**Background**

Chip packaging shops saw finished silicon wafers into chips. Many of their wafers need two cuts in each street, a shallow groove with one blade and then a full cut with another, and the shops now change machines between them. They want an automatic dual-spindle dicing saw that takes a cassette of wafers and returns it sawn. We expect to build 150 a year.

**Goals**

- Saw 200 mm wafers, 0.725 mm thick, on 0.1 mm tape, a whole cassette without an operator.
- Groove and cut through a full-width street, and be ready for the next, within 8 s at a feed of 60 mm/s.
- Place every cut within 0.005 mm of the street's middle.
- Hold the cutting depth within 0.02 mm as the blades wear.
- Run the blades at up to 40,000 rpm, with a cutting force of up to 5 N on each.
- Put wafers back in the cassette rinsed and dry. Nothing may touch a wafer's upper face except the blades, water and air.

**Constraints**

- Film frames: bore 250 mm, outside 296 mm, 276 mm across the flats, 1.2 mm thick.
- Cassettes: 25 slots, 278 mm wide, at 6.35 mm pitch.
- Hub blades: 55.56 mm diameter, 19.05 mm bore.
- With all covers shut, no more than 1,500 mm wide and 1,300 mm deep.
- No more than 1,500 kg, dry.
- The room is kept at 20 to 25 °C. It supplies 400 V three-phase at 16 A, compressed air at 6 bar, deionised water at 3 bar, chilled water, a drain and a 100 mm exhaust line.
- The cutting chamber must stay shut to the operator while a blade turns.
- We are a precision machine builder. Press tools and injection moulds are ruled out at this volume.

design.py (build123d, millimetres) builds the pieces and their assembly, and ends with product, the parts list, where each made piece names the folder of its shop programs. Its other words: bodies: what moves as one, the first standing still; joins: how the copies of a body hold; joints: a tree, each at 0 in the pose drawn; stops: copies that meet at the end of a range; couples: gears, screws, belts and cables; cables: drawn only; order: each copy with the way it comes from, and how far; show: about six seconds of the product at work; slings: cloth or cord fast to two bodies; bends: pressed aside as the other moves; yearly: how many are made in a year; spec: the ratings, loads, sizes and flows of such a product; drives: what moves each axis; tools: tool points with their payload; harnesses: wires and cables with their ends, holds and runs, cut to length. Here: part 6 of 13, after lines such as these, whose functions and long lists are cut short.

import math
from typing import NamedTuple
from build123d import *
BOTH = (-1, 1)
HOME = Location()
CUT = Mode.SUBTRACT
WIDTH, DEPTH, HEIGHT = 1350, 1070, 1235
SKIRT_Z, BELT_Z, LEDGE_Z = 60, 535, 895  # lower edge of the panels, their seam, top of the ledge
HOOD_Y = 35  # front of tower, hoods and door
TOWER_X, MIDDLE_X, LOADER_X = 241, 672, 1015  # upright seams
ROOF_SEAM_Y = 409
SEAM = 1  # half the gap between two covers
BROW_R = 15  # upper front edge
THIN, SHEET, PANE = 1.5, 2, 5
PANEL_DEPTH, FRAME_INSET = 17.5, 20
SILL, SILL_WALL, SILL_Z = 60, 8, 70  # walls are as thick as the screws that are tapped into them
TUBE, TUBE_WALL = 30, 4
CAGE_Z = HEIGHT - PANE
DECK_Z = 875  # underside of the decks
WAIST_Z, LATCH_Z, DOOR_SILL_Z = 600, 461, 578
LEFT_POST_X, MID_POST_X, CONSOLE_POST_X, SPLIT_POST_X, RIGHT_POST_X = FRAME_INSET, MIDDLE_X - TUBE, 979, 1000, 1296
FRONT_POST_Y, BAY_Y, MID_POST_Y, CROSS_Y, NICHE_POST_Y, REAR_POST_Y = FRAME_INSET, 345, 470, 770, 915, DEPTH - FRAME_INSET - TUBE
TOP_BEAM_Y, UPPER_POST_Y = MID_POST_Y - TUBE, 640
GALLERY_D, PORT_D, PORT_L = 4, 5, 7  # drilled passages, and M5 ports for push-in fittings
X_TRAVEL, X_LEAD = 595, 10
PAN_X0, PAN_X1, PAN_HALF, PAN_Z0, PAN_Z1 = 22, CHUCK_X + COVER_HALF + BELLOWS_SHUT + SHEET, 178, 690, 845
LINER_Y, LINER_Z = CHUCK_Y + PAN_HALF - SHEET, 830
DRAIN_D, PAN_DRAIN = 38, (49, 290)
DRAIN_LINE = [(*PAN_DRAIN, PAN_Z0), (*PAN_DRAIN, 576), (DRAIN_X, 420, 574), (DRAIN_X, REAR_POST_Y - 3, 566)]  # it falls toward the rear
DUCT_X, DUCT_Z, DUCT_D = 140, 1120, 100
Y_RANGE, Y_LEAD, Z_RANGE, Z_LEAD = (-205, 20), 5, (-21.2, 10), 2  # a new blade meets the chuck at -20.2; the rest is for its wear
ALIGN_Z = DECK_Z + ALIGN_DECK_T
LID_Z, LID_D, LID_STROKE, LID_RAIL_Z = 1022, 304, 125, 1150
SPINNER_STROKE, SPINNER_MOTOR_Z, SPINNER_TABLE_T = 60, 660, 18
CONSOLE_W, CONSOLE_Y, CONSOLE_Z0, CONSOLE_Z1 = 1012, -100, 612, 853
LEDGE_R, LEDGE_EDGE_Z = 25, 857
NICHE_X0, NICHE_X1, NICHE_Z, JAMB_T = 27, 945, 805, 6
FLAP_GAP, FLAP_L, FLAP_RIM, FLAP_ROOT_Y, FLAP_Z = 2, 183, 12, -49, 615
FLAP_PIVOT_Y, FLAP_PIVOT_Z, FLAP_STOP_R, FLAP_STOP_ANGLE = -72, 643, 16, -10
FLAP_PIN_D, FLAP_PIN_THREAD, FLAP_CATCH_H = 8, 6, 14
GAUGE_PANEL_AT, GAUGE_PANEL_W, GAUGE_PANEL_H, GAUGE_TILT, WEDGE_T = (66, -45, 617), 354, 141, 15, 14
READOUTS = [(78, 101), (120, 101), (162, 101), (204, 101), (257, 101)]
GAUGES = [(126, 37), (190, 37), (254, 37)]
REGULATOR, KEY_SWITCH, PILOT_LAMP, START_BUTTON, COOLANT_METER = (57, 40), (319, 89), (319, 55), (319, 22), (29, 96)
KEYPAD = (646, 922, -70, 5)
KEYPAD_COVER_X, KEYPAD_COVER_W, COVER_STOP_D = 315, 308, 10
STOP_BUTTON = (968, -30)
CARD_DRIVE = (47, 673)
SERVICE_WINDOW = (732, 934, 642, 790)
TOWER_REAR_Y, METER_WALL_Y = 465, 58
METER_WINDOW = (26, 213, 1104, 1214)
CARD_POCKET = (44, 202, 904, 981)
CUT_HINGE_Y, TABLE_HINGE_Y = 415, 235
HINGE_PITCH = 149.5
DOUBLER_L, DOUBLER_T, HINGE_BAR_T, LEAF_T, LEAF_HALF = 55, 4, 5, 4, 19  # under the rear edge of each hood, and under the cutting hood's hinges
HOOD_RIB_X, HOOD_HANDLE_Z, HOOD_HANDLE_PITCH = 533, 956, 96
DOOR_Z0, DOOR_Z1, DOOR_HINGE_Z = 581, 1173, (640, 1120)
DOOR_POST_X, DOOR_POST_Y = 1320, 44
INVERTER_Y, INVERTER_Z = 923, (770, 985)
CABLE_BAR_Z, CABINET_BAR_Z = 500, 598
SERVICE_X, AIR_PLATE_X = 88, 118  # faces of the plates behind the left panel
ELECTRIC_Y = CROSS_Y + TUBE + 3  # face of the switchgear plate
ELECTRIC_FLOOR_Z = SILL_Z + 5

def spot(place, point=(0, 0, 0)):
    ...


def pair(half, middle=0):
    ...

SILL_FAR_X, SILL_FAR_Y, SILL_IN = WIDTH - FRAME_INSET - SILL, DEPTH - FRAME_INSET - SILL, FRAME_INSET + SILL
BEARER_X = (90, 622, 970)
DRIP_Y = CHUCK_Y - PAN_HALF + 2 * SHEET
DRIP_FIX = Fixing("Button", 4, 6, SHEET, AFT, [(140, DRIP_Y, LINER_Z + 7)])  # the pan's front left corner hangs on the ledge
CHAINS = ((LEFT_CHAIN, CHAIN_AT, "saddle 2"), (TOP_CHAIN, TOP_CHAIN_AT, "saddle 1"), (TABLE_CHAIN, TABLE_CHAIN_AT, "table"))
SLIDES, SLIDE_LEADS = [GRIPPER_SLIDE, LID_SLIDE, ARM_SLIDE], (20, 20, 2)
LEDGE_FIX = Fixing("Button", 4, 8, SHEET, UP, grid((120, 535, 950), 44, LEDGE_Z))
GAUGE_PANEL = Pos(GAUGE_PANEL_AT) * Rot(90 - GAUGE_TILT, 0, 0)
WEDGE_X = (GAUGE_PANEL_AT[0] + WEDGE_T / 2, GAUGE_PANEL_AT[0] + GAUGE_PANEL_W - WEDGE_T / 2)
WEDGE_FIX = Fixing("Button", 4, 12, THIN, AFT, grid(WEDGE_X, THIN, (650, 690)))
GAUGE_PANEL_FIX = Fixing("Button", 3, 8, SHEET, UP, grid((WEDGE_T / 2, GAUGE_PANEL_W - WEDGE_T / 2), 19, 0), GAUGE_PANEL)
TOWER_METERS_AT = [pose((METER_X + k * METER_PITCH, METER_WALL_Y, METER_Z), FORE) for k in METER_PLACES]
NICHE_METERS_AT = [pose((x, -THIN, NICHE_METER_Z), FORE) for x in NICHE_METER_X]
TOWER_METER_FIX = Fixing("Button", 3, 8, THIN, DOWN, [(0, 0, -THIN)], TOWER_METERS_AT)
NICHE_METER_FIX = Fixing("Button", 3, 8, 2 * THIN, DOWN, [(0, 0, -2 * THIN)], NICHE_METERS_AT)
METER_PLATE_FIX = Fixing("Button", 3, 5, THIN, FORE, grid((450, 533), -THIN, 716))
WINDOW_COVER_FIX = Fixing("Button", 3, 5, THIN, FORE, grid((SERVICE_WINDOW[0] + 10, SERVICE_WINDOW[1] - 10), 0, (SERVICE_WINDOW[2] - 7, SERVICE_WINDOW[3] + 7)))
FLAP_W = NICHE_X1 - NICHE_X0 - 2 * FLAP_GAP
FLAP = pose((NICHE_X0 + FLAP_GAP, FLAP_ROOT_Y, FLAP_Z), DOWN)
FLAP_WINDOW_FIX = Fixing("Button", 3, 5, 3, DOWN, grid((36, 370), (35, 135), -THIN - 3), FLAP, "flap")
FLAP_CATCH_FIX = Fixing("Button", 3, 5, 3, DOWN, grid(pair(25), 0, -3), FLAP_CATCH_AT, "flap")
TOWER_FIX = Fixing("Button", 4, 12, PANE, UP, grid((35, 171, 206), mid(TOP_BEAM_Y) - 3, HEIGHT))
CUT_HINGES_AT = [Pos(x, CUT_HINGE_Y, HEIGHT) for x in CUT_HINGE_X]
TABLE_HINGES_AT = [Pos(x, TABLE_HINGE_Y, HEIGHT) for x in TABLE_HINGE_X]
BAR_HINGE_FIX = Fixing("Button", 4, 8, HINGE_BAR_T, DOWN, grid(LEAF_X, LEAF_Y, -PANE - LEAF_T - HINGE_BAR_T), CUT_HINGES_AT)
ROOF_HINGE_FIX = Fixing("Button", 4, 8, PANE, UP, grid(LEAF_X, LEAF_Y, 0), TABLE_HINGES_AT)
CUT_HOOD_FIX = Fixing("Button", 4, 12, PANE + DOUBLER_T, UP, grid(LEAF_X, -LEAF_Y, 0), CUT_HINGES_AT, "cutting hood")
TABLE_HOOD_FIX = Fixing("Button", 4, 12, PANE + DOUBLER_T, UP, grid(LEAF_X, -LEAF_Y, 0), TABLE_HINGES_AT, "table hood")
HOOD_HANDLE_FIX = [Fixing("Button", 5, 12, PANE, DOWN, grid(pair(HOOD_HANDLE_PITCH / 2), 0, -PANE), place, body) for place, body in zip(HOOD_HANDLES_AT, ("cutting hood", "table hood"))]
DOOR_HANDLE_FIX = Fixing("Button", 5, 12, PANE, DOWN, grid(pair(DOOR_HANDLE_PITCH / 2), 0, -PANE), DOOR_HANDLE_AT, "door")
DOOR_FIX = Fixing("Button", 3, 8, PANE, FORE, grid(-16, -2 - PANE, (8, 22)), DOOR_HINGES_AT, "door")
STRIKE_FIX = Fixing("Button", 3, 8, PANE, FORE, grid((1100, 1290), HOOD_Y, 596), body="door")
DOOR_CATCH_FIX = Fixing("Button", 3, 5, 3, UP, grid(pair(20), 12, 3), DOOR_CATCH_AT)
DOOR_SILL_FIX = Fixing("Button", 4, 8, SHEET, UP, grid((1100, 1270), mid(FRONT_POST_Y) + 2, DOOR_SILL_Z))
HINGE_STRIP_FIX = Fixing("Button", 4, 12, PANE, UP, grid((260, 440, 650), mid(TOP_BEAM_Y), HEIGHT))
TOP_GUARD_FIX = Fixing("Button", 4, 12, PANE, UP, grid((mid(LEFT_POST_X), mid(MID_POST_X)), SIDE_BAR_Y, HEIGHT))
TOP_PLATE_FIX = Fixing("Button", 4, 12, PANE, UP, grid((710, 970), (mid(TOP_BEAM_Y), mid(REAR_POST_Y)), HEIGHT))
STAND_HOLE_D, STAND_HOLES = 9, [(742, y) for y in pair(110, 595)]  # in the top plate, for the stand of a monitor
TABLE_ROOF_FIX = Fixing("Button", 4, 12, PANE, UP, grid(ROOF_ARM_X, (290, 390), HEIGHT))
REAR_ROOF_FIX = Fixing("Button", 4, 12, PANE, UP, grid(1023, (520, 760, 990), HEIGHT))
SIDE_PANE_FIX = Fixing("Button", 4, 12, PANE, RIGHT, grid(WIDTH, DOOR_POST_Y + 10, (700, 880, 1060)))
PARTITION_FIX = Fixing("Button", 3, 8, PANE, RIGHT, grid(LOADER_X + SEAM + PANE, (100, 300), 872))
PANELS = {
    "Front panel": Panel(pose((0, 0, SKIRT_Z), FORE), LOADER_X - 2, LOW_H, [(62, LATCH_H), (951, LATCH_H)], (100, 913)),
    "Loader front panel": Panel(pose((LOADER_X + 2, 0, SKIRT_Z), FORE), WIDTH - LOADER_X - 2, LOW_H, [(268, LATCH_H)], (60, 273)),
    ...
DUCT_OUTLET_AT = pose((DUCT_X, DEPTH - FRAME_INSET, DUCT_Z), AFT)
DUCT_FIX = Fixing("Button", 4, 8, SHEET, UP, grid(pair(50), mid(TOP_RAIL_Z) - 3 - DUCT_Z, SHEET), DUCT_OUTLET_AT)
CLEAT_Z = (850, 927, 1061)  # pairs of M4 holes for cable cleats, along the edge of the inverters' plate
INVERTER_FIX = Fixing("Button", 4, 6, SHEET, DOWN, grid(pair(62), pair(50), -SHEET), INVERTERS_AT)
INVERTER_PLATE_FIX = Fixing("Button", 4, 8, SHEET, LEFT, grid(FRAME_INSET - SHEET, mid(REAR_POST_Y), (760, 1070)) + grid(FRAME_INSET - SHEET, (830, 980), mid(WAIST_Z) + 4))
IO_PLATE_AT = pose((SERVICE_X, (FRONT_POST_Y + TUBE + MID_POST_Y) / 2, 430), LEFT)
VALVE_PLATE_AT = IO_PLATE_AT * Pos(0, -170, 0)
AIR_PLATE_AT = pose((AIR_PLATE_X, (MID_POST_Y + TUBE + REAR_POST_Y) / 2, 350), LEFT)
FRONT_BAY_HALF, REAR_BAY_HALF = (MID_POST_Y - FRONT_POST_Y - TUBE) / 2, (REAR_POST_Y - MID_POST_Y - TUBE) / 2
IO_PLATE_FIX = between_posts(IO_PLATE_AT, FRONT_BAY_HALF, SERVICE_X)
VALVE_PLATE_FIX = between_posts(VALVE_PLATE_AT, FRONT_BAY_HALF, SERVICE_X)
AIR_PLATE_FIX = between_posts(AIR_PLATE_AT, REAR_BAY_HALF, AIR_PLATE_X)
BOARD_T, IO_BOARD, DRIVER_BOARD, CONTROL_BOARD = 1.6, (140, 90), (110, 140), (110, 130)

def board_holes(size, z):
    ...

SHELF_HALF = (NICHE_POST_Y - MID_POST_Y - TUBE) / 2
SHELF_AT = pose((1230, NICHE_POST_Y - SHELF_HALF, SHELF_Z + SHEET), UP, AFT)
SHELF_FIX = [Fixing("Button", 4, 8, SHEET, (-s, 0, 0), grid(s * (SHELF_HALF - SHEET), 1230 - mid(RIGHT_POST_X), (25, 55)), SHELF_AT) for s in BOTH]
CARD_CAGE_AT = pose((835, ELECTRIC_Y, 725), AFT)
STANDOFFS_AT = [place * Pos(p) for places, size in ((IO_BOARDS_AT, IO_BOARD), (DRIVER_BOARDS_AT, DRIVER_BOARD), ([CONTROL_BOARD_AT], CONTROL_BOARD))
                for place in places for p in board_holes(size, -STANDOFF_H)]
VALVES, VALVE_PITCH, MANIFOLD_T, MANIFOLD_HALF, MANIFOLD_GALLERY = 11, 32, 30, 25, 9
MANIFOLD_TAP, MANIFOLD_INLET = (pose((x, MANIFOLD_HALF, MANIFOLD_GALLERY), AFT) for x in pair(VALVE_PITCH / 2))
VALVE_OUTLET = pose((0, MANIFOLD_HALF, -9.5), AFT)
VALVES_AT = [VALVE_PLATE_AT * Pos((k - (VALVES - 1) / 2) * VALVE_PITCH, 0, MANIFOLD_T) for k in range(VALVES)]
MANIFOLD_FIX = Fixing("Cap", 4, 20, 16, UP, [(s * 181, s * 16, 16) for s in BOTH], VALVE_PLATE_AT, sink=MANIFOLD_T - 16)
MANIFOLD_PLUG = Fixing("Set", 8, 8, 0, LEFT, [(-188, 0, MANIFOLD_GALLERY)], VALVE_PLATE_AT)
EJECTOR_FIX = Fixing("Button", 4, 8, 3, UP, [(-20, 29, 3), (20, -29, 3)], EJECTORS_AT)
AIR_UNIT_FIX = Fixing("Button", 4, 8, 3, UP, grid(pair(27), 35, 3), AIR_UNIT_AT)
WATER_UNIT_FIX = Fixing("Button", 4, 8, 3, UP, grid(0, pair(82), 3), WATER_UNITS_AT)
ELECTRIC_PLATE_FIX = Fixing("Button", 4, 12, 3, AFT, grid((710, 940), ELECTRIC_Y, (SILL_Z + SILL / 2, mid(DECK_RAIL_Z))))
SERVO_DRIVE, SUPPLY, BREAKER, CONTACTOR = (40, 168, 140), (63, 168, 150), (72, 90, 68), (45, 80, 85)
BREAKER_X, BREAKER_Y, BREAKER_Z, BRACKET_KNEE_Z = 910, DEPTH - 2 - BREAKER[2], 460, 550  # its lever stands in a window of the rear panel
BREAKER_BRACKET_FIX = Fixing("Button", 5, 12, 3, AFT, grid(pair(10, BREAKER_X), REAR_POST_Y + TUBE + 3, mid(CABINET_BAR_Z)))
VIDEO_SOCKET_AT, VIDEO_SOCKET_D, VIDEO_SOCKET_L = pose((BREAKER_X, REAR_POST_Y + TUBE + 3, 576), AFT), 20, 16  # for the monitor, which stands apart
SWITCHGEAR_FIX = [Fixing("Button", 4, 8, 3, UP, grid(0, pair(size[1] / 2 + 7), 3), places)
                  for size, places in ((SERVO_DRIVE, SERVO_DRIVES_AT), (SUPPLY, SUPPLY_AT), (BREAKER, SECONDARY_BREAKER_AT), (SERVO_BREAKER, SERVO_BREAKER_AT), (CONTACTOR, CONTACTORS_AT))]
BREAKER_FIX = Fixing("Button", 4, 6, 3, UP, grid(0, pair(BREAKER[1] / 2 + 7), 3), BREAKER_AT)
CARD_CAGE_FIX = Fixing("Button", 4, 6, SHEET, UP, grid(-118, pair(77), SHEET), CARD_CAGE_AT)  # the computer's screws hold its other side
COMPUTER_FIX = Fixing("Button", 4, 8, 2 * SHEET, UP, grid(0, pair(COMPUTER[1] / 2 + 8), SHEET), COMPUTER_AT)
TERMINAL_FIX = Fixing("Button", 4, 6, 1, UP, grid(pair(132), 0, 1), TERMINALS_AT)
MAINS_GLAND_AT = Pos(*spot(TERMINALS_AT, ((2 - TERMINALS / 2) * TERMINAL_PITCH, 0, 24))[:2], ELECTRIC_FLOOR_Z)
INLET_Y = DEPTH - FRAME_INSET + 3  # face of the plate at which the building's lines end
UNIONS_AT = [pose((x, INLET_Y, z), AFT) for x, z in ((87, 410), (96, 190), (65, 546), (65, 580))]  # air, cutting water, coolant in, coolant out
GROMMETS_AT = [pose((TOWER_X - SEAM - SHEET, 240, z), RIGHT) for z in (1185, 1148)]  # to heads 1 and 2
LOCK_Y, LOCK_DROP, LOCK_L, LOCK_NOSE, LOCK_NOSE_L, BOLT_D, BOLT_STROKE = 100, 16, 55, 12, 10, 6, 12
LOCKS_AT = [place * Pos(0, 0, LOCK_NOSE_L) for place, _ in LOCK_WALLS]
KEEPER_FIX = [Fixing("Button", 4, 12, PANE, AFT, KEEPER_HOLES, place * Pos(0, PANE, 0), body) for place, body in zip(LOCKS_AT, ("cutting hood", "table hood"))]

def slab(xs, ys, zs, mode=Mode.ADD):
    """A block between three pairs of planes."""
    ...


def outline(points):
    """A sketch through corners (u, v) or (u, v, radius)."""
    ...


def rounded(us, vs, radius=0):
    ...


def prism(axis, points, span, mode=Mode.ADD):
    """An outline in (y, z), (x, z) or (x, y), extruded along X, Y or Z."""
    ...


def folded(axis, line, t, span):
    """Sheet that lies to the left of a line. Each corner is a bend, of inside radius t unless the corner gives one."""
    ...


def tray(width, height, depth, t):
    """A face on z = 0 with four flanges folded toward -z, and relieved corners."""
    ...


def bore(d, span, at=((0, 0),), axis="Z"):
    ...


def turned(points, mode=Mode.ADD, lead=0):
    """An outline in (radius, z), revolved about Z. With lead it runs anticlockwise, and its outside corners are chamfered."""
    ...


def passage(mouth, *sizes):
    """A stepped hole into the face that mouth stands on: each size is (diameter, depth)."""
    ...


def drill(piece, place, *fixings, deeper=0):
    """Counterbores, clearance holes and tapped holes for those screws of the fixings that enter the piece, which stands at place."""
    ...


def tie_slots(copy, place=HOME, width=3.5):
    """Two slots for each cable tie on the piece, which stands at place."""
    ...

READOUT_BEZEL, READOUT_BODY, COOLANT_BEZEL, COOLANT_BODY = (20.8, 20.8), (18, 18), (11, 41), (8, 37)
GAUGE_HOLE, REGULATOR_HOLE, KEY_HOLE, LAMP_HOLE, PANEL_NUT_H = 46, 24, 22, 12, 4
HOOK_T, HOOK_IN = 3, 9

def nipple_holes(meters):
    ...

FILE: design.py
def make_drive_cover():
    x, z = CARD_DRIVE
    with BuildPart() as cover:
        folded("Z", [(NICHE_X0, -35), (GAUGE_PANEL_AT[0] - 0.5, -35), (GAUGE_PANEL_AT[0] - 0.5, 0)], THIN, (CONSOLE_Z0 + THIN, NICHE_Z))
        slab(pair(13, x), (-36, -32), pair(51.5, z), CUT)
    return cover.part


def make_gauge_wedge():
    _, y0, z0 = spot(GAUGE_PANEL, (0, 0, -SHEET))
    _, y1, z1 = spot(GAUGE_PANEL, (0, GAUGE_PANEL_H, -SHEET))
    with BuildPart() as wedge:
        prism("X", [(0, CONSOLE_Z0 + THIN), (0, z1), (y1, z1), (y0, z0), (y0, CONSOLE_Z0 + THIN)], pair(WEDGE_T / 2))
        drill(wedge, Pos(WEDGE_X[0], 0, 0), WEDGE_FIX, GAUGE_PANEL_FIX)
    return wedge.part


def make_gauge_panel():
    with BuildPart() as panel:
        with BuildSketch():
            Rectangle(GAUGE_PANEL_W, GAUGE_PANEL_H, align=Align.MIN)
            for places, (w, h) in ((READOUTS, READOUT_BODY), ([COOLANT_METER], COOLANT_BODY)):
                with Locations(*places):
                    Rectangle(2 * w, 2 * h, mode=CUT)
            for places, d in ((GAUGES, GAUGE_HOLE), ([REGULATOR], REGULATOR_HOLE), ([KEY_SWITCH], KEY_HOLE), ([PILOT_LAMP, START_BUTTON], LAMP_HOLE)):
                with Locations(*places):
                    Circle((d + 0.3) / 2, mode=CUT)
        extrude(amount=-SHEET)
        drill(panel, GAUGE_PANEL, GAUGE_PANEL_FIX)
    return panel.part


def make_meter_plate():
    with BuildPart() as plate:
        prism("Y", rounded((443, 540), (650, 770), 2), (-THIN, 0))
        nipple_holes(NICHE_METERS_AT)
        drill(plate, HOME, NICHE_METER_FIX, METER_PLATE_FIX)
    return plate.part


def make_window_cover():
    x0, x1, z0, z1 = SERVICE_WINDOW
    with BuildPart() as cover:
        prism("Y", rounded((x0 - 6, x1 + 6), (z0 - 14, z1 + 14), 3), (THIN, THIN + SHEET))
        drill(cover, HOME, WINDOW_COVER_FIX)
    return cover.part


def make_ledge():
    x0, x1, y0, y1 = KEYPAD
    with BuildPart() as ledge:
        folded("X", [(DRIP_Y, LINER_Z), (DRIP_Y, LEDGE_Z), (CONSOLE_Y, LEDGE_Z, LEDGE_R - SHEET), (CONSOLE_Y, LEDGE_EDGE_Z)], SHEET, (0, CONSOLE_W))
        for xs in ((0, PAN_X0 + 8), (PAN_X1 - 6, CONSOLE_W)):  # the drip edge hangs inside the pan
            slab(xs, (FRONT_POST_Y + TUBE, DRIP_Y), (0, LEDGE_Z), CUT)
        slab((0, SHEET + 1), (HOOD_Y + SHEET, DRIP_Y), (0, LEDGE_Z), CUT)
        prism("Z", rounded((x0, x1), (y0, y1), 2), pair(3, LEDGE_Z), CUT)
        bore(22.3, pair(3, LEDGE_Z), [STOP_BUTTON])
        drill(ledge, HOME, LEDGE_FIX, DRIP_FIX)
    return ledge.part


def make_ledge_cap():
    front, top = CONSOLE_Y + SHEET, LEDGE_Z - SHEET
    with BuildPart() as cap:  # the notch lets the keypad cover's runner in
        prism("X", [(front + 5, LEDGE_EDGE_Z), (HOOD_Y, LEDGE_EDGE_Z), (HOOD_Y, top), (front, top, LEDGE_R - SHEET), (front, LEDGE_EDGE_Z + 5), (front + 5, LEDGE_EDGE_Z + 5)], (0, SHEET))
    return cap.part


COVER_T, COVER_PLAY = 3, 0.3
KEYPAD_COVER_AT = Pos(KEYPAD_COVER_X, CONSOLE_Y, LEDGE_EDGE_Z)


def make_keypad_cover():
    front, top = -COVER_PLAY - COVER_T, LEDGE_Z - LEDGE_EDGE_Z + COVER_T
    with BuildPart() as cover:
        folded("X", [(30 - CONSOLE_Y, top), (front, top, LEDGE_R), (front, -COVER_T)], COVER_T, (0, KEYPAD_COVER_W))
    return cover.part


def make_cover_runner():
    back = SHEET + COVER_PLAY
    with BuildPart() as runner:
        prism("X", [(-COVER_PLAY, -COVER_T), (back + 3, -COVER_T), (back + 3, 4), (back, 4), (back, -COVER_PLAY), (-COVER_PLAY, -COVER_PLAY)], (0, KEYPAD_COVER_W))
    return runner.part


def make_stop_guard():
    with BuildPart() as guard:
        turned([(11.15, 0), (33, 0), (33, 4), (28, 8), (26, 24), (23, 24), (22, SHEET), (11.15, SHEET)])
    return guard.part


def make_flap():
    with BuildPart() as flap:
        tray(FLAP_W, FLAP_L, FLAP_RIM, THIN)
        prism("Z", rounded((46, 360), (28, 160), 3), (-THIN, 0), CUT)
        drill(flap, FLAP, FLAP_WINDOW_FIX, FLAP_CATCH_FIX)
    return flap.part


def make_flap_cheek():
    """The stop pin runs in its arc, from open to shut and on by the touch latch's stroke."""
    root, floor = FLAP_ROOT_Y - FLAP_PIVOT_Y, FLAP_Z + 2 * THIN + 0.5 - FLAP_PIVOT_Z
    rim = FLAP_Z + FLAP_RIM - FLAP_PIVOT_Z
    with BuildPart() as cheek:
        prism("X", [(root - 4, floor), (root - 4, rim + 1), (root, rim + 5), (root, 24, 6), (-4, 24, 6), (-150, rim), (-150, floor)], (0, SHEET))
        with BuildSketch(Plane.YZ):
            Circle(FLAP_PIN_D / 2 + 0.1)
            with BuildLine(mode=Mode.PRIVATE) as arc:
                CenterArc((0, 0), FLAP_STOP_R, FLAP_STOP_ANGLE + 0.35, 92)
            SlotArc(arc.edge(), FLAP_PIN_D + 0.2)
        extrude(amount=SHEET, mode=CUT)
    return cheek.part


def make_flap_window():
    with BuildPart() as pane:
        prism("Z", rounded((26, 380), (14, 174), 3), (-THIN - 3, -THIN))
        drill(pane, FLAP, FLAP_WINDOW_FIX)
    return pane.part


def make_flap_mat():
    x0, x1, rib = 387, FLAP_W - 12, 8
    with BuildPart() as mat:
        slab((x0, x1), (6, FLAP_L - 6), (-THIN - 3, -THIN))
        with Locations(((x0 + x1) / 2, 0)), GridLocations(rib, 1, int((x1 - x0) / rib), 1):
            slab(pair(1.5), (0, FLAP_L), (-THIN - 3, -THIN - 2), CUT)
        slab(pair(33, FLAP_W / 2), (FLAP_L - 20, FLAP_L), (-10, 0), CUT)
    return mat.part


# ---------------------------------------------------------------- tower, hoods, door and panels

TOWER_W = TOWER_X - SEAM


def brow(back, bottom, t, span):
    """Roof and front in one bend."""
    folded("X", [(back, HEIGHT), (HOOD_Y, HEIGHT, BROW_R - t), (HOOD_Y, bottom)], t, span)


def make_tower():
    x0, x1, z0, z1 = METER_WINDOW
    with BuildPart() as tower:
        brow(TOWER_REAR_Y, LEDGE_Z, SHEET, (0, TOWER_W))
        prism("Y", rounded((x0, x1), (z0, z1), 2), pair(3, HOOD_Y), CUT)
        drill(tower, HOME, TOWER_FIX)
    return tower.part


def make_tower_side():
    front, top = HOOD_Y + SHEET, HEIGHT - SHEET
    with BuildPart() as side:
        prism("X", [(front, PAN_Z1 + 2), (TOWER_REAR_Y, PAN_Z1 + 2), (TOWER_REAR_Y, top), (front, top, BROW_R - SHEET)], (0, SHEET))
    return side.part


def make_tower_cheek():
    front, back, top = HOOD_Y + SHEET, LINER_Y - SHEET - 2, HEIGHT - SHEET
    with BuildPart() as cheek:  # open below, for the mist
        prism("X", [(front, LEDGE_Z + 3), (110, LEDGE_Z + 3), (110, 1010, 20), (back, 1010), (back, top), (front, top, BROW_R - SHEET)], (TOWER_W - SHEET, TOWER_W))
        passage(LOCKS_AT[0], (LOCK_NOSE + 0.2, LOCK_NOSE_L))
        with Locations(*GROMMETS_AT):
            bore(14, (0, SHEET))
    return cheek.part


def make_meter_recess():
    x0, x1, z0, z1 = METER_WINDOW
    front = HOOD_Y + SHEET
    with BuildPart() as recess:
        folded("X", [(front + 0.2, z1 + 1), (METER_WALL_Y, z1 + 1), (METER_WALL_Y, z0 - 1), (front, z0 - 1), (front, z0 - 18)], THIN, (x0 - 6, x1 + 6))
        nipple_holes(TOWER_METERS_AT)
        drill(recess, HOME, TOWER_METER_FIX)
    return recess.part


def make_card_pocket():
    x0, x1, z0, z1 = CARD_POCKET
    with BuildPart() as pocket:
        prism("Y", rounded((x0, x1), (z0, z1), 2), (HOOD_Y - SHEET, HOOD_Y))
        slab((x0 + 8, x1 - 8), (0, HOOD_Y), (z0 + 14, z1 - 12), CUT)
    return pocket.part


def make_card_window():
    x0, x1, z0, z1 = CARD_POCKET
    with BuildPart() as window:
        slab((x0 + 8.3, x1 - 8.3), (HOOD_Y - 1, HOOD_Y), (z0 + 14.3, z1 - 12.3))
    return window.part


def hinge_notches(places):
    with Locations(*places):
        slab(pair(11), pair(9), pair(2 * PANE + 1), CUT)


CUT_HOOD_X, TABLE_HOOD_X, LOADER_HOOD_X = (TOWER_X + SEAM, MIDDLE_X - SEAM), (MIDDLE_X + SEAM, LOADER_X - SEAM), (LOADER_X + SEAM, WIDTH)


def make_cutting_hood():
    with BuildPart() as hood:
        brow(CUT_HINGE_Y - SEAM, LEDGE_Z, PANE, CUT_HOOD_X)
        hinge_notches(CUT_HINGES_AT)
        drill(hood, HOME, CUT_HOOD_FIX, HOOD_HANDLE_FIX[0], KEEPER_FIX[0])
    return hood.part


def make_hood_doubler():
    middle = CUT_HINGES_AT[1]
    with BuildPart() as strip:  # cemented on, it spreads the torque of the hinges
        slab(pair(HINGE_PITCH + LEAF_HALF + 1), (-DOUBLER_L, -SEAM), (-PANE - DOUBLER_T, -PANE))
        hinge_notches([middle.inverse() * place for place in CUT_HINGES_AT])
        drill(strip, middle, CUT_HOOD_FIX)
    return strip.part


def make_hinge_bar():
    top, middle = -PANE - LEAF_T, CUT_HINGES_AT[1]
    with BuildPart() as bar:  # welded to the top beam
        slab(pair(HINGE_PITCH + LEAF_HALF + 3), (9, TOP_BEAM_Y - CUT_HINGE_Y), (top - HINGE_BAR_T, top))
        drill(bar, middle, BAR_HINGE_FIX)
    return bar.part


def make_hood_rib():
    front, step, back = HOOD_Y + PANE, CUT_HINGE_Y - DOUBLER_L - 0.5, LINER_Y - SHEET - 3
    with BuildPart() as rib:  # keeps the spray off the microscope
        prism("X", [(front, LEDGE_Z + 5), (back, LEDGE_Z + 5), (back, CAGE_Z - PANE), (step, CAGE_Z - PANE), (step, CAGE_Z), (front, CAGE_Z, BROW_R - PANE)], (HOOD_RIB_X, HOOD_RIB_X + 3))
    return rib.part


def make_hood_tab():
    with BuildPart() as tab:  # lies on the tower when the hood is shut
        prism("Z", rounded((195, 265), (190, 250), 3), (HEIGHT, HEIGHT + 3))
    return tab.part


def make_table_hood():
    with BuildPart() as hood:
        brow(TABLE_HINGE_Y - SEAM, LEDGE_Z, PANE, TABLE_HOOD_X)
        hinge_notches(TABLE_HINGES_AT)
        drill(hood, HOME, TABLE_HOOD_FIX, HOOD_HANDLE_FIX[1], KEEPER_FIX[1])
    return hood.part


def roof_plate(xs, ys, *fixings, hinges=(), holes=()):
    with BuildPart() as plate:
        slab(xs, ys, (CAGE_Z, HEIGHT))
        if hinges:
            hinge_notches(hinges)
        if holes:
            bore(STAND_HOLE_D, (CAGE_Z, HEIGHT), holes)
        drill(plate, HOME, *fixings)
    return plate.part


def make_hinge_strip():
    return roof_plate(CUT_HOOD_X, (CUT_HINGE_Y + SEAM, TOWER_REAR_Y), HINGE_STRIP_FIX, hinges=CUT_HINGES_AT)


def make_top_guard():
    return roof_plate((0, MIDDLE_X - SEAM), (TOWER_REAR_Y + 2 * SEAM, DEPTH), TOP_GUARD_FIX)  # clear


def make_table_roof():
    return roof_plate(TABLE_HOOD_X, (TABLE_HINGE_Y + SEAM, ROOF_SEAM_Y - SEAM), ROOF_HINGE_FIX, TABLE_ROOF_FIX, hinges=TABLE_HINGES_AT)

def make_top_plate():
    return roof_plate(TABLE_HOOD_X, (ROOF_SEAM_Y + SEAM, DEPTH), TOP_PLATE_FIX, holes=STAND_HOLES)


def make_rear_roof():
    return roof_plate(LOADER_HOOD_X, (ROOF_SEAM_Y + SEAM, DEPTH), REAR_ROOF_FIX)


def make_rear_side_pane():
    with BuildPart() as pane:
        slab((WIDTH - PANE, WIDTH), (ROOF_SEAM_Y + SEAM, DEPTH), (LEDGE_Z, CAGE_Z))
    return pane.part


def make_rear_pane():
    with BuildPart() as pane:
        slab((LOADER_HOOD_X[0], WIDTH - PANE), (DEPTH - PANE, DEPTH), (ALIGN_Z, CAGE_Z))
    return pane.part


def make_loader_roof():
    with BuildPart() as roof:
        brow(ROOF_SEAM_Y - SEAM, DOOR_Z1 + 2 * SEAM, PANE, LOADER_HOOD_X)
    return roof.part


def make_side_pane():
    front, back, fascia = DOOR_POST_Y + 3, ROOF_SEAM_Y - SEAM, DOOR_Z1 + 2 * SEAM
    with BuildPart() as pane:
        prism("X", [(front, BELT_Z + 2), (BAY_Y - 2, BELT_Z + 2), (BAY_Y - 2, LEDGE_Z), (back, LEDGE_Z), (back, CAGE_Z),
                    (HOOD_Y + PANE, CAGE_Z, BROW_R - PANE), (HOOD_Y + PANE, fascia), (front, fascia)], (WIDTH - PANE, WIDTH))
        drill(pane, HOME, SIDE_PANE_FIX)
    return pane.part


def make_partition():
    with BuildPart() as pane:
        slab((LOADER_HOOD_X[0], LOADER_HOOD_X[0] + PANE), (DOOR_POST_Y + 3, BAY_Y - 4), (860, CAGE_Z))
        passage(LOCKS_AT[1], (LOCK_NOSE + 0.2, LOCK_NOSE_L))
        drill(pane, HOME, PARTITION_FIX)
    return pane.part


def make_door():
    with BuildPart() as door:
        prism("Y", rounded((LOADER_X + 2, WIDTH - 4), (DOOR_Z0, DOOR_Z1), 2), (HOOD_Y, HOOD_Y + PANE))
        drill(door, HOME, DOOR_FIX, DOOR_HANDLE_FIX, STRIKE_FIX)
    return door.part


def make_door_strike():
    with BuildPart() as strip:
        prism("Y", rounded((LOADER_X + 8, DOOR_POST_X - 4), (DOOR_Z0 + 3, DOOR_Z0 + 27), 2), (HOOD_Y + PANE, HOOD_Y + PANE + THIN))
        drill(strip, HOME, STRIKE_FIX)
    return strip.part


DOOR_SILL_R = 20


def make_door_sill():
    with BuildPart() as sill:
        folded("X", [(59, DOOR_SILL_Z), (0, DOOR_SILL_Z, DOOR_SILL_R - SHEET), (0, BELT_Z + 2)], SHEET, LOADER_HOOD_X)
        slab((DOOR_POST_X - 1, WIDTH), (DOOR_POST_Y - 1, 60), (BELT_Z, DOOR_SILL_Z), CUT)
        drill(sill, HOME, DOOR_SILL_FIX, DOOR_CATCH_FIX)
    return sill.part


def make_sill_cap():
    top = DOOR_SILL_Z - SHEET
    with BuildPart() as cap:
        prism("X", [(SHEET, BELT_Z + 2), (DOOR_POST_Y - 1, BELT_Z + 2), (DOOR_POST_Y - 1, top), (SHEET, top, DOOR_SILL_R - SHEET)], (WIDTH - SHEET, WIDTH))
    return cap.part


def panel(name, vents=(), ports=(), windows=()):
    size = PANELS[name]
    with BuildPart() as sheet:
        tray(size.width, size.height, PANEL_DEPTH, THIN)
        with BuildSketch():
            with Locations(*size.latches):
                Rectangle(17, 27)
            for place in vents:
                with Locations(place), GridLocations(70, 14, 3, 8):
                    SlotOverall(60, 5)
            for x, y, d in ports:
                with Locations((x, y)):
                    Circle(d / 2)
            for xs, ys in windows:
                add(outline(rounded(xs, ys, 10)))
        extrude(amount=-THIN, mode=CUT)
        for x in size.hooks:
            slab(pair(HOOK_T / 2 + 0.5, x), (0, THIN), pair(2.2, -HOOK_IN), CUT)
    return sheet.part


def make_front_panel():
    return panel("Front panel")


def make_loader_front_panel():
    return panel("Loader front panel")


def make_left_panel():
    return panel("Left panel")


def make_upper_left_panel():
    return panel("Upper left panel")


def make_bay_side_panel():
    return panel("Bay side panel")


def make_right_panel():
    return panel("Right panel")


def make_rear_panel():
    edge = LOADER_X - SEAM
    inlets = ((edge - 135, edge - 48), (170 - SKIRT_Z, 602 - SKIRT_Z))
    lever = (pair(30, edge - BREAKER_X), pair(22, BREAKER_Z - SKIRT_Z))
    ports = [(edge - DUCT_X, DUCT_Z - SKIRT_Z, DUCT_D + 12), (edge - BREAKER_X, VIDEO_SOCKET_AT.position.Z - SKIRT_Z, 28)]
    return panel("Rear panel", vents=[(180, 180), (180, 680), (850, 850)], ports=ports, windows=[inlets, lever])


def make_loader_rear_panel():
    return panel("Loader rear panel", vents=[(167, 300)])


# ---------------------------------------------------------------- services


def make_duct_plate():
    with BuildPart() as plate:
        prism("Z", rounded(pair(65), (-65, CAGE_Z - 10 - DUCT_Z), 4), (0, SHEET))
        bore(DUCT_D + 0.3, (0, SHEET))
        drill(plate, DUCT_OUTLET_AT, DUCT_FIX)
    return plate.part


def make_inlet_plate():
    span = (DEPTH - FRAME_INSET, INLET_Y)
    with BuildPart() as plate:
        prism("Y", rounded((LEFT_POST_X + 6, 145), (160, 612), 4), span)
        bore(16, span, [spot(place)[::2] for place in UNIONS_AT], "Y")  # M16 x 1
        bore(DRAIN_D + 14, span, [DRAIN_LINE[-1][::2]], "Y")  # for the building's drain hose
    return plate.part


def make_inverter_plate():
    span = (FRAME_INSET - SHEET, FRAME_INSET)
    with BuildPart() as plate:
        prism("X", rounded((780, 1045), (WAIST_Z + 10, 1085), 3), span)
        prism("X", rounded(pair(54, INVERTER_Y), (660, 1049), 2), span, CUT)
        bore(40, span, [(822, z) for z in INVERTER_Z], "X")
        bore(4, span, [(y, z) for y in pair(9, 799) for z in CLEAT_Z], "X")
        tie_slots("Inverter plate-1")
        drill(plate, HOME, INVERTER_FIX, INVERTER_PLATE_FIX)
    return plate.part


def service_plate(half, height, depth, tab):
    """A web on z = 0 whose ends fold up between two posts, with a tab along its upper edge for the looms."""
    folded("Y", [(-half, depth), (-half, -SHEET), (half, -SHEET), (half, depth)], SHEET, pair(height / 2))
    prism("Z", rounded(tab[0], (0, tab[1]), 5), (-SHEET, 0))


def standoff_holes(place):
    bore(4.2, pair(SHEET), [p for p in (spot(place.inverse() * s) for s in STANDOFFS_AT) if abs(p[2] + SHEET) < 0.01])


def make_io_plate():
    with BuildPart() as plate:
        service_plate(FRONT_BAY_HALF, 120, SERVICE_X - 24, (pair(195), 118))
        tie_slots("IO plate-1", IO_PLATE_AT)
        standoff_holes(IO_PLATE_AT)
        drill(plate, IO_PLATE_AT, IO_PLATE_FIX, EJECTOR_FIX)
    return plate.part


def make_valve_plate():
    with BuildPart() as plate:
        service_plate(FRONT_BAY_HALF, 110, SERVICE_X - 24, (pair(195), 102))
        tie_slots("Valve plate-1", VALVE_PLATE_AT)
        drill(plate, VALVE_PLATE_AT, VALVE_PLATE_FIX, MANIFOLD_FIX)
    return plate.part


def make_air_plate():
    with BuildPart() as plate:
        service_plate(REAR_BAY_HALF, 240, AIR_PLATE_X - 24, ((-170, 240), 190))
        tie_slots("Air plate-1", AIR_PLATE_AT)
        passage(AIR_PLATE_AT.inverse() * UNIONS_AT[0], (18, 40))
        drill(plate, AIR_PLATE_AT, AIR_PLATE_FIX, AIR_UNIT_FIX, WATER_UNIT_FIX)
    return plate.part


def make_driver_shelf():
    with BuildPart() as shelf:
        service_plate(SHELF_HALF, 188, 68, ((-170, 190), 135))
        tie_slots("Driver shelf-1", SHELF_AT)
        standoff_holes(SHELF_AT)
        drill(shelf, SHELF_AT, *SHELF_FIX)
    return shelf.part


def board(size):
    with BuildPart() as bare:
        slab(pair(size[0] / 2), pair(size[1] / 2), (0, BOARD_T))
        bore(3.2, (0, BOARD_T), board_holes(size, 0))
    return bare.part


def make_io_board():
    return board(IO_BOARD)


def make_driver_board():
    return board(DRIVER_BOARD)


def make_control_board():
    return board(CONTROL_BOARD)


def make_manifold():
    mouth = VALVE_PLATE_AT.inverse() * MANIFOLD_PLUG.places[0]
    half = -mouth.position.X
    with BuildPart() as manifold:
        slab(pair(half), pair(MANIFOLD_HALF), (0, MANIFOLD_T))
        passage(mouth, (8, 13), (6, 2 * half - 23))  # gallery, plugged
        passage(MANIFOLD_INLET, (8, 10), (5, MANIFOLD_HALF))
        passage(MANIFOLD_TAP, (PORT_D, PORT_L), (3, MANIFOLD_HALF))
        for place in VALVES_AT:
            cavity = VALVE_PLATE_AT.inverse() * place
            passage(cavity, (10, 12), (3, MANIFOLD_T - MANIFOLD_GALLERY))  # M10 x 1
            passage(cavity * VALVE_OUTLET, (PORT_D, PORT_L), (3, MANIFOLD_HALF))
        drill(manifold, VALVE_PLATE_AT, MANIFOLD_FIX)
    return manifold.part


def make_electric_plate():
    with BuildPart() as plate:
        folded("X", [(SILL_FAR_Y - 5, ELECTRIC_FLOOR_Z), (ELECTRIC_Y, ELECTRIC_FLOOR_Z), (ELECTRIC_Y, DECK_Z - 3)], 3, (BEARER_X[1] + SILL + 3, BEARER_X[2] - 3))
        passage(MAINS_GLAND_AT, (16, 3))  # M16 x 1.5
        tie_slots("Electric plate-1")
        bore(9, pair(3, ELECTRIC_Y), [spot(place)[::2] for place in STANDOFFS_AT[-4:]], "Y")
        drill(plate, HOME, ELECTRIC_PLATE_FIX, CARD_CAGE_FIX, COMPUTER_FIX, TERMINAL_FIX, *SWITCHGEAR_FIX)
    return plate.part


def make_breaker_bracket():
    back, top, half = REAR_POST_Y + TUBE, CABINET_BAR_Z + TUBE - 2, BREAKER[0] / 2
    with BuildPart() as bracket:
        folded("X", [(back, top), (back, BRACKET_KNEE_Z), (BREAKER_Y - 3, BRACKET_KNEE_Z), (BREAKER_Y - 3, BREAKER_Z - 62)], 3, pair(half, BREAKER_X))
        for s in BOTH:
            slab((BREAKER_X + s * 20, BREAKER_X + s * half), pair(5, back), (CABINET_BAR_Z - 3, top), CUT)  # clear of the bar's cable ties
        passage(VIDEO_SOCKET_AT, (VIDEO_SOCKET_D, 3))  # M20 x 1
        drill(bracket, HOME, BREAKER_BRACKET_FIX, BREAKER_FIX)
    return bracket.part


def make_card_cage():
    with BuildPart() as cage:
        folded("X", [(-95, 80), (-95, 0), (95, 0), (95, 80)], SHEET, pair(128))
        standoff_holes(CARD_CAGE_AT * Pos(0, 0, SHEET))
        drill(cage, CARD_CAGE_AT, CARD_CAGE_FIX, COMPUTER_FIX)
    return cage.part


# ---------------------------------------------------------------- bill of materials

LIGHT, DARK, WHITE = "#d6d6d0 paint", "#3b3c46 paint", "#ececea paint"
WELDED, DARK_STEEL = ("mild steel S235", WHITE), ("mild steel S235", DARK)
LIGHT_SHEET, DARK_SHEET, WHITE_SHEET = ("steel DC01", LIGHT), ("steel DC01", DARK), ("steel DC01", WHITE)
BLACK_SHEET, OLIVE_SHEET, PLATED = ("steel DC01", "#101012 paint"), ("steel DC01", "#46422a paint"), ("steel DC01", "yellow zinc steel")
IRON, GROUND = ("cast iron", "#b9bab4 paint"), ("steel C45", "nickel")
STAINLESS, MAGNETIC, HARDENED = ("stainless steel 304", "stainless steel"), ("stainless steel 430", "stainless steel"), ("stainless steel 420", "stainless steel")
MILLED, CAST_LIGHT = ("aluminium 6061-T6", "aluminium"), ("aluminium A356", "aluminium")
HARD_ANODISED, WOUND = ("aluminium 6061-T6", "black anodised aluminium"), ("copper winding", "copper")
BRONZE_ANODISED = ("aluminium 6061-T6", "#5f5036 anodised aluminium")
LIGHT_PLATE, WHITE_PLATE = ("aluminium 5052-H32", "aluminium"), ("aluminium 5052-H32", WHITE)
BRONZE, MAGNET, LAMINATED = ("phosphor bronze", "bronze"), ("magnet SmCo", "steel"), ("electrical steel M270-35A", "steel")
TITANIUM = ("titanium grade 5", "steel")
POROUS = ("ceramic Al2O3", "#8b8577 plastic")  # porous alumina
AMBER, SMOKED, CLEAR = ("acrylic", "#6e5600 clear plastic"), ("acrylic", "#8d8a86 clear plastic"), ("acrylic", "clear")
DARK_PLASTIC, PALE_PLASTIC = ("acrylic", "#3b3c46 plastic"), ("acrylic", "#9a9cb4 plastic")
ACETAL, BLACK_ACETAL = ("acetal (POM)", "white plastic"), ("acetal (POM)", "black plastic")
BUFFER, SPRING_WIRE = ("rubber PU", "#c98a2b rubber"), ("stainless steel 304", "stainless steel")
RUBBER, BOARD = ("rubber NBR", "black rubber"), ("FR4", "#1f6b3a plastic")

GUIDE_20, GUIDE_15 = (f"profile rail guide {size} with wipers and grease nipples" for size in (20, 15))
MINI_GUIDE = "miniature profile rail guide 15 with wipers"
X_SCREW, Y_SCREW, Z_SCREW = (f"ground ball screw 16 x {lead} with flange nut" for lead in (X_LEAD, Y_LEAD, Z_LEAD))
FIXED_SUPPORT, FLOATING_SUPPORT = "fixed bearing support unit BK12 with lock nut", "floating bearing support unit BF12"
SERVO = "servo motor 60, 200 V 400 W, 1.27 N m, 3000 rpm, with encoder"
SPIN_SERVO = "hollow-shaft servo motor 60, 200 V 400 W, 1.27 N m, 3000 rpm, with encoder and rotary vacuum joint"
LINEAR_ENCODER = "optical linear encoder 5 V, 0.1 micron, with self-adhesive tape scale 255"
STEPPER, BRAKE_STEPPER = "stepper motor NEMA 23, 24 V 2.8 A, 1.9 N m", "stepper motor NEMA 23, 24 V 2.8 A, 1.2 N m, with brake"
GEARED_STEPPER = "stepper motor NEMA 17, 24 V 1.7 A, with 10:1 planetary gearbox and encoder 5 V"
SLIDE_DRIVE, ARM_LIFT_DRIVE = (f"stepper motor NEMA 17, 24 V 1.7 A, with nut and lead screw 10 x {lead}, cut to length" for lead in SLIDE_LEADS[1:])
TORQUE_MOTOR = "direct-drive torque motor 150, 200 V, 10 N m, with crossed roller bearing and encoder"
VANE_ACTUATOR, AIR_SLIDE, JAW_ACTUATOR = "air vane actuator 10, 90 degrees, spring return", "air cylinder 12 x 3 with slide table, spring return", "compact air cylinder 16 x 2, spring return"
LID_ACTUATOR, SPINNER_ACTUATOR = (f"double-acting guided air cylinder {d} x {stroke} with two reed switches 24 V" for d, stroke in ((16, LID_STROKE), (25, SPINNER_STROKE)))
WAY_COVER, TAPE = "bellows way cover 300 x 70, coated fabric", "dicing tape 0.1, PVC film"
PRESSURE_GAUGE, AIR_REGULATOR = "panel pressure gauge 50, 0 to 10 bar, back entry", "panel air regulator G1/8, 0.5 to 7 bar"
KEY_SELECTOR, LAMP, PUSH_BUTTON = "key selector switch 22, 24 V, two contacts", "pilot lamp 12, 24 V", "push button 12, 24 V"
EMERGENCY_STOP, FLOWMETER = "emergency stop button 22, two break contacts", "float flowmeter 0.2 to 2 l/min with needle valve"
TORQUE_HINGE, FLAG_HINGE = "concealed torque hinge 3.5 N m, adjustable", "lift-off flag hinge 58"
BULKHEAD = "bulkhead push-in union for tube 6, M12 x 1"
SPIN_BEARING = "sealed stainless ball bearing 61805, 25 x 37 x 7"
GUARD_LOCK = "guard lock with solenoid actuator 24 V 3.6 W, bolt 6 x 12, locked by its spring, two monitoring contacts"
WIDE_CHAIN, TIGHT_CHAIN, NARROW_CHAIN = (f"drag chain {inside}, radius {chain.radius}, with fixed bracket" for inside, (chain, *_) in zip(("25 x 57", "25 x 57", "18 x 37"), CHAINS))
SCREW_STANDARD = {"Cap": "ISO4762", "Button": "ISO7380", "Set": "ISO4026"}


def made(folder, stuff, **more):
    return {"folder": folder, "material": stuff[0], "finish": stuff[1], **more}


def bought(name, finish, grams, **more):
    return {"bought": name, "finish": finish, "grams": grams, **more}


def o_ring(seal):
    return {"bought": f"ORING {seal.bore}x{seal.cord}", "material": "rubber FKM"}
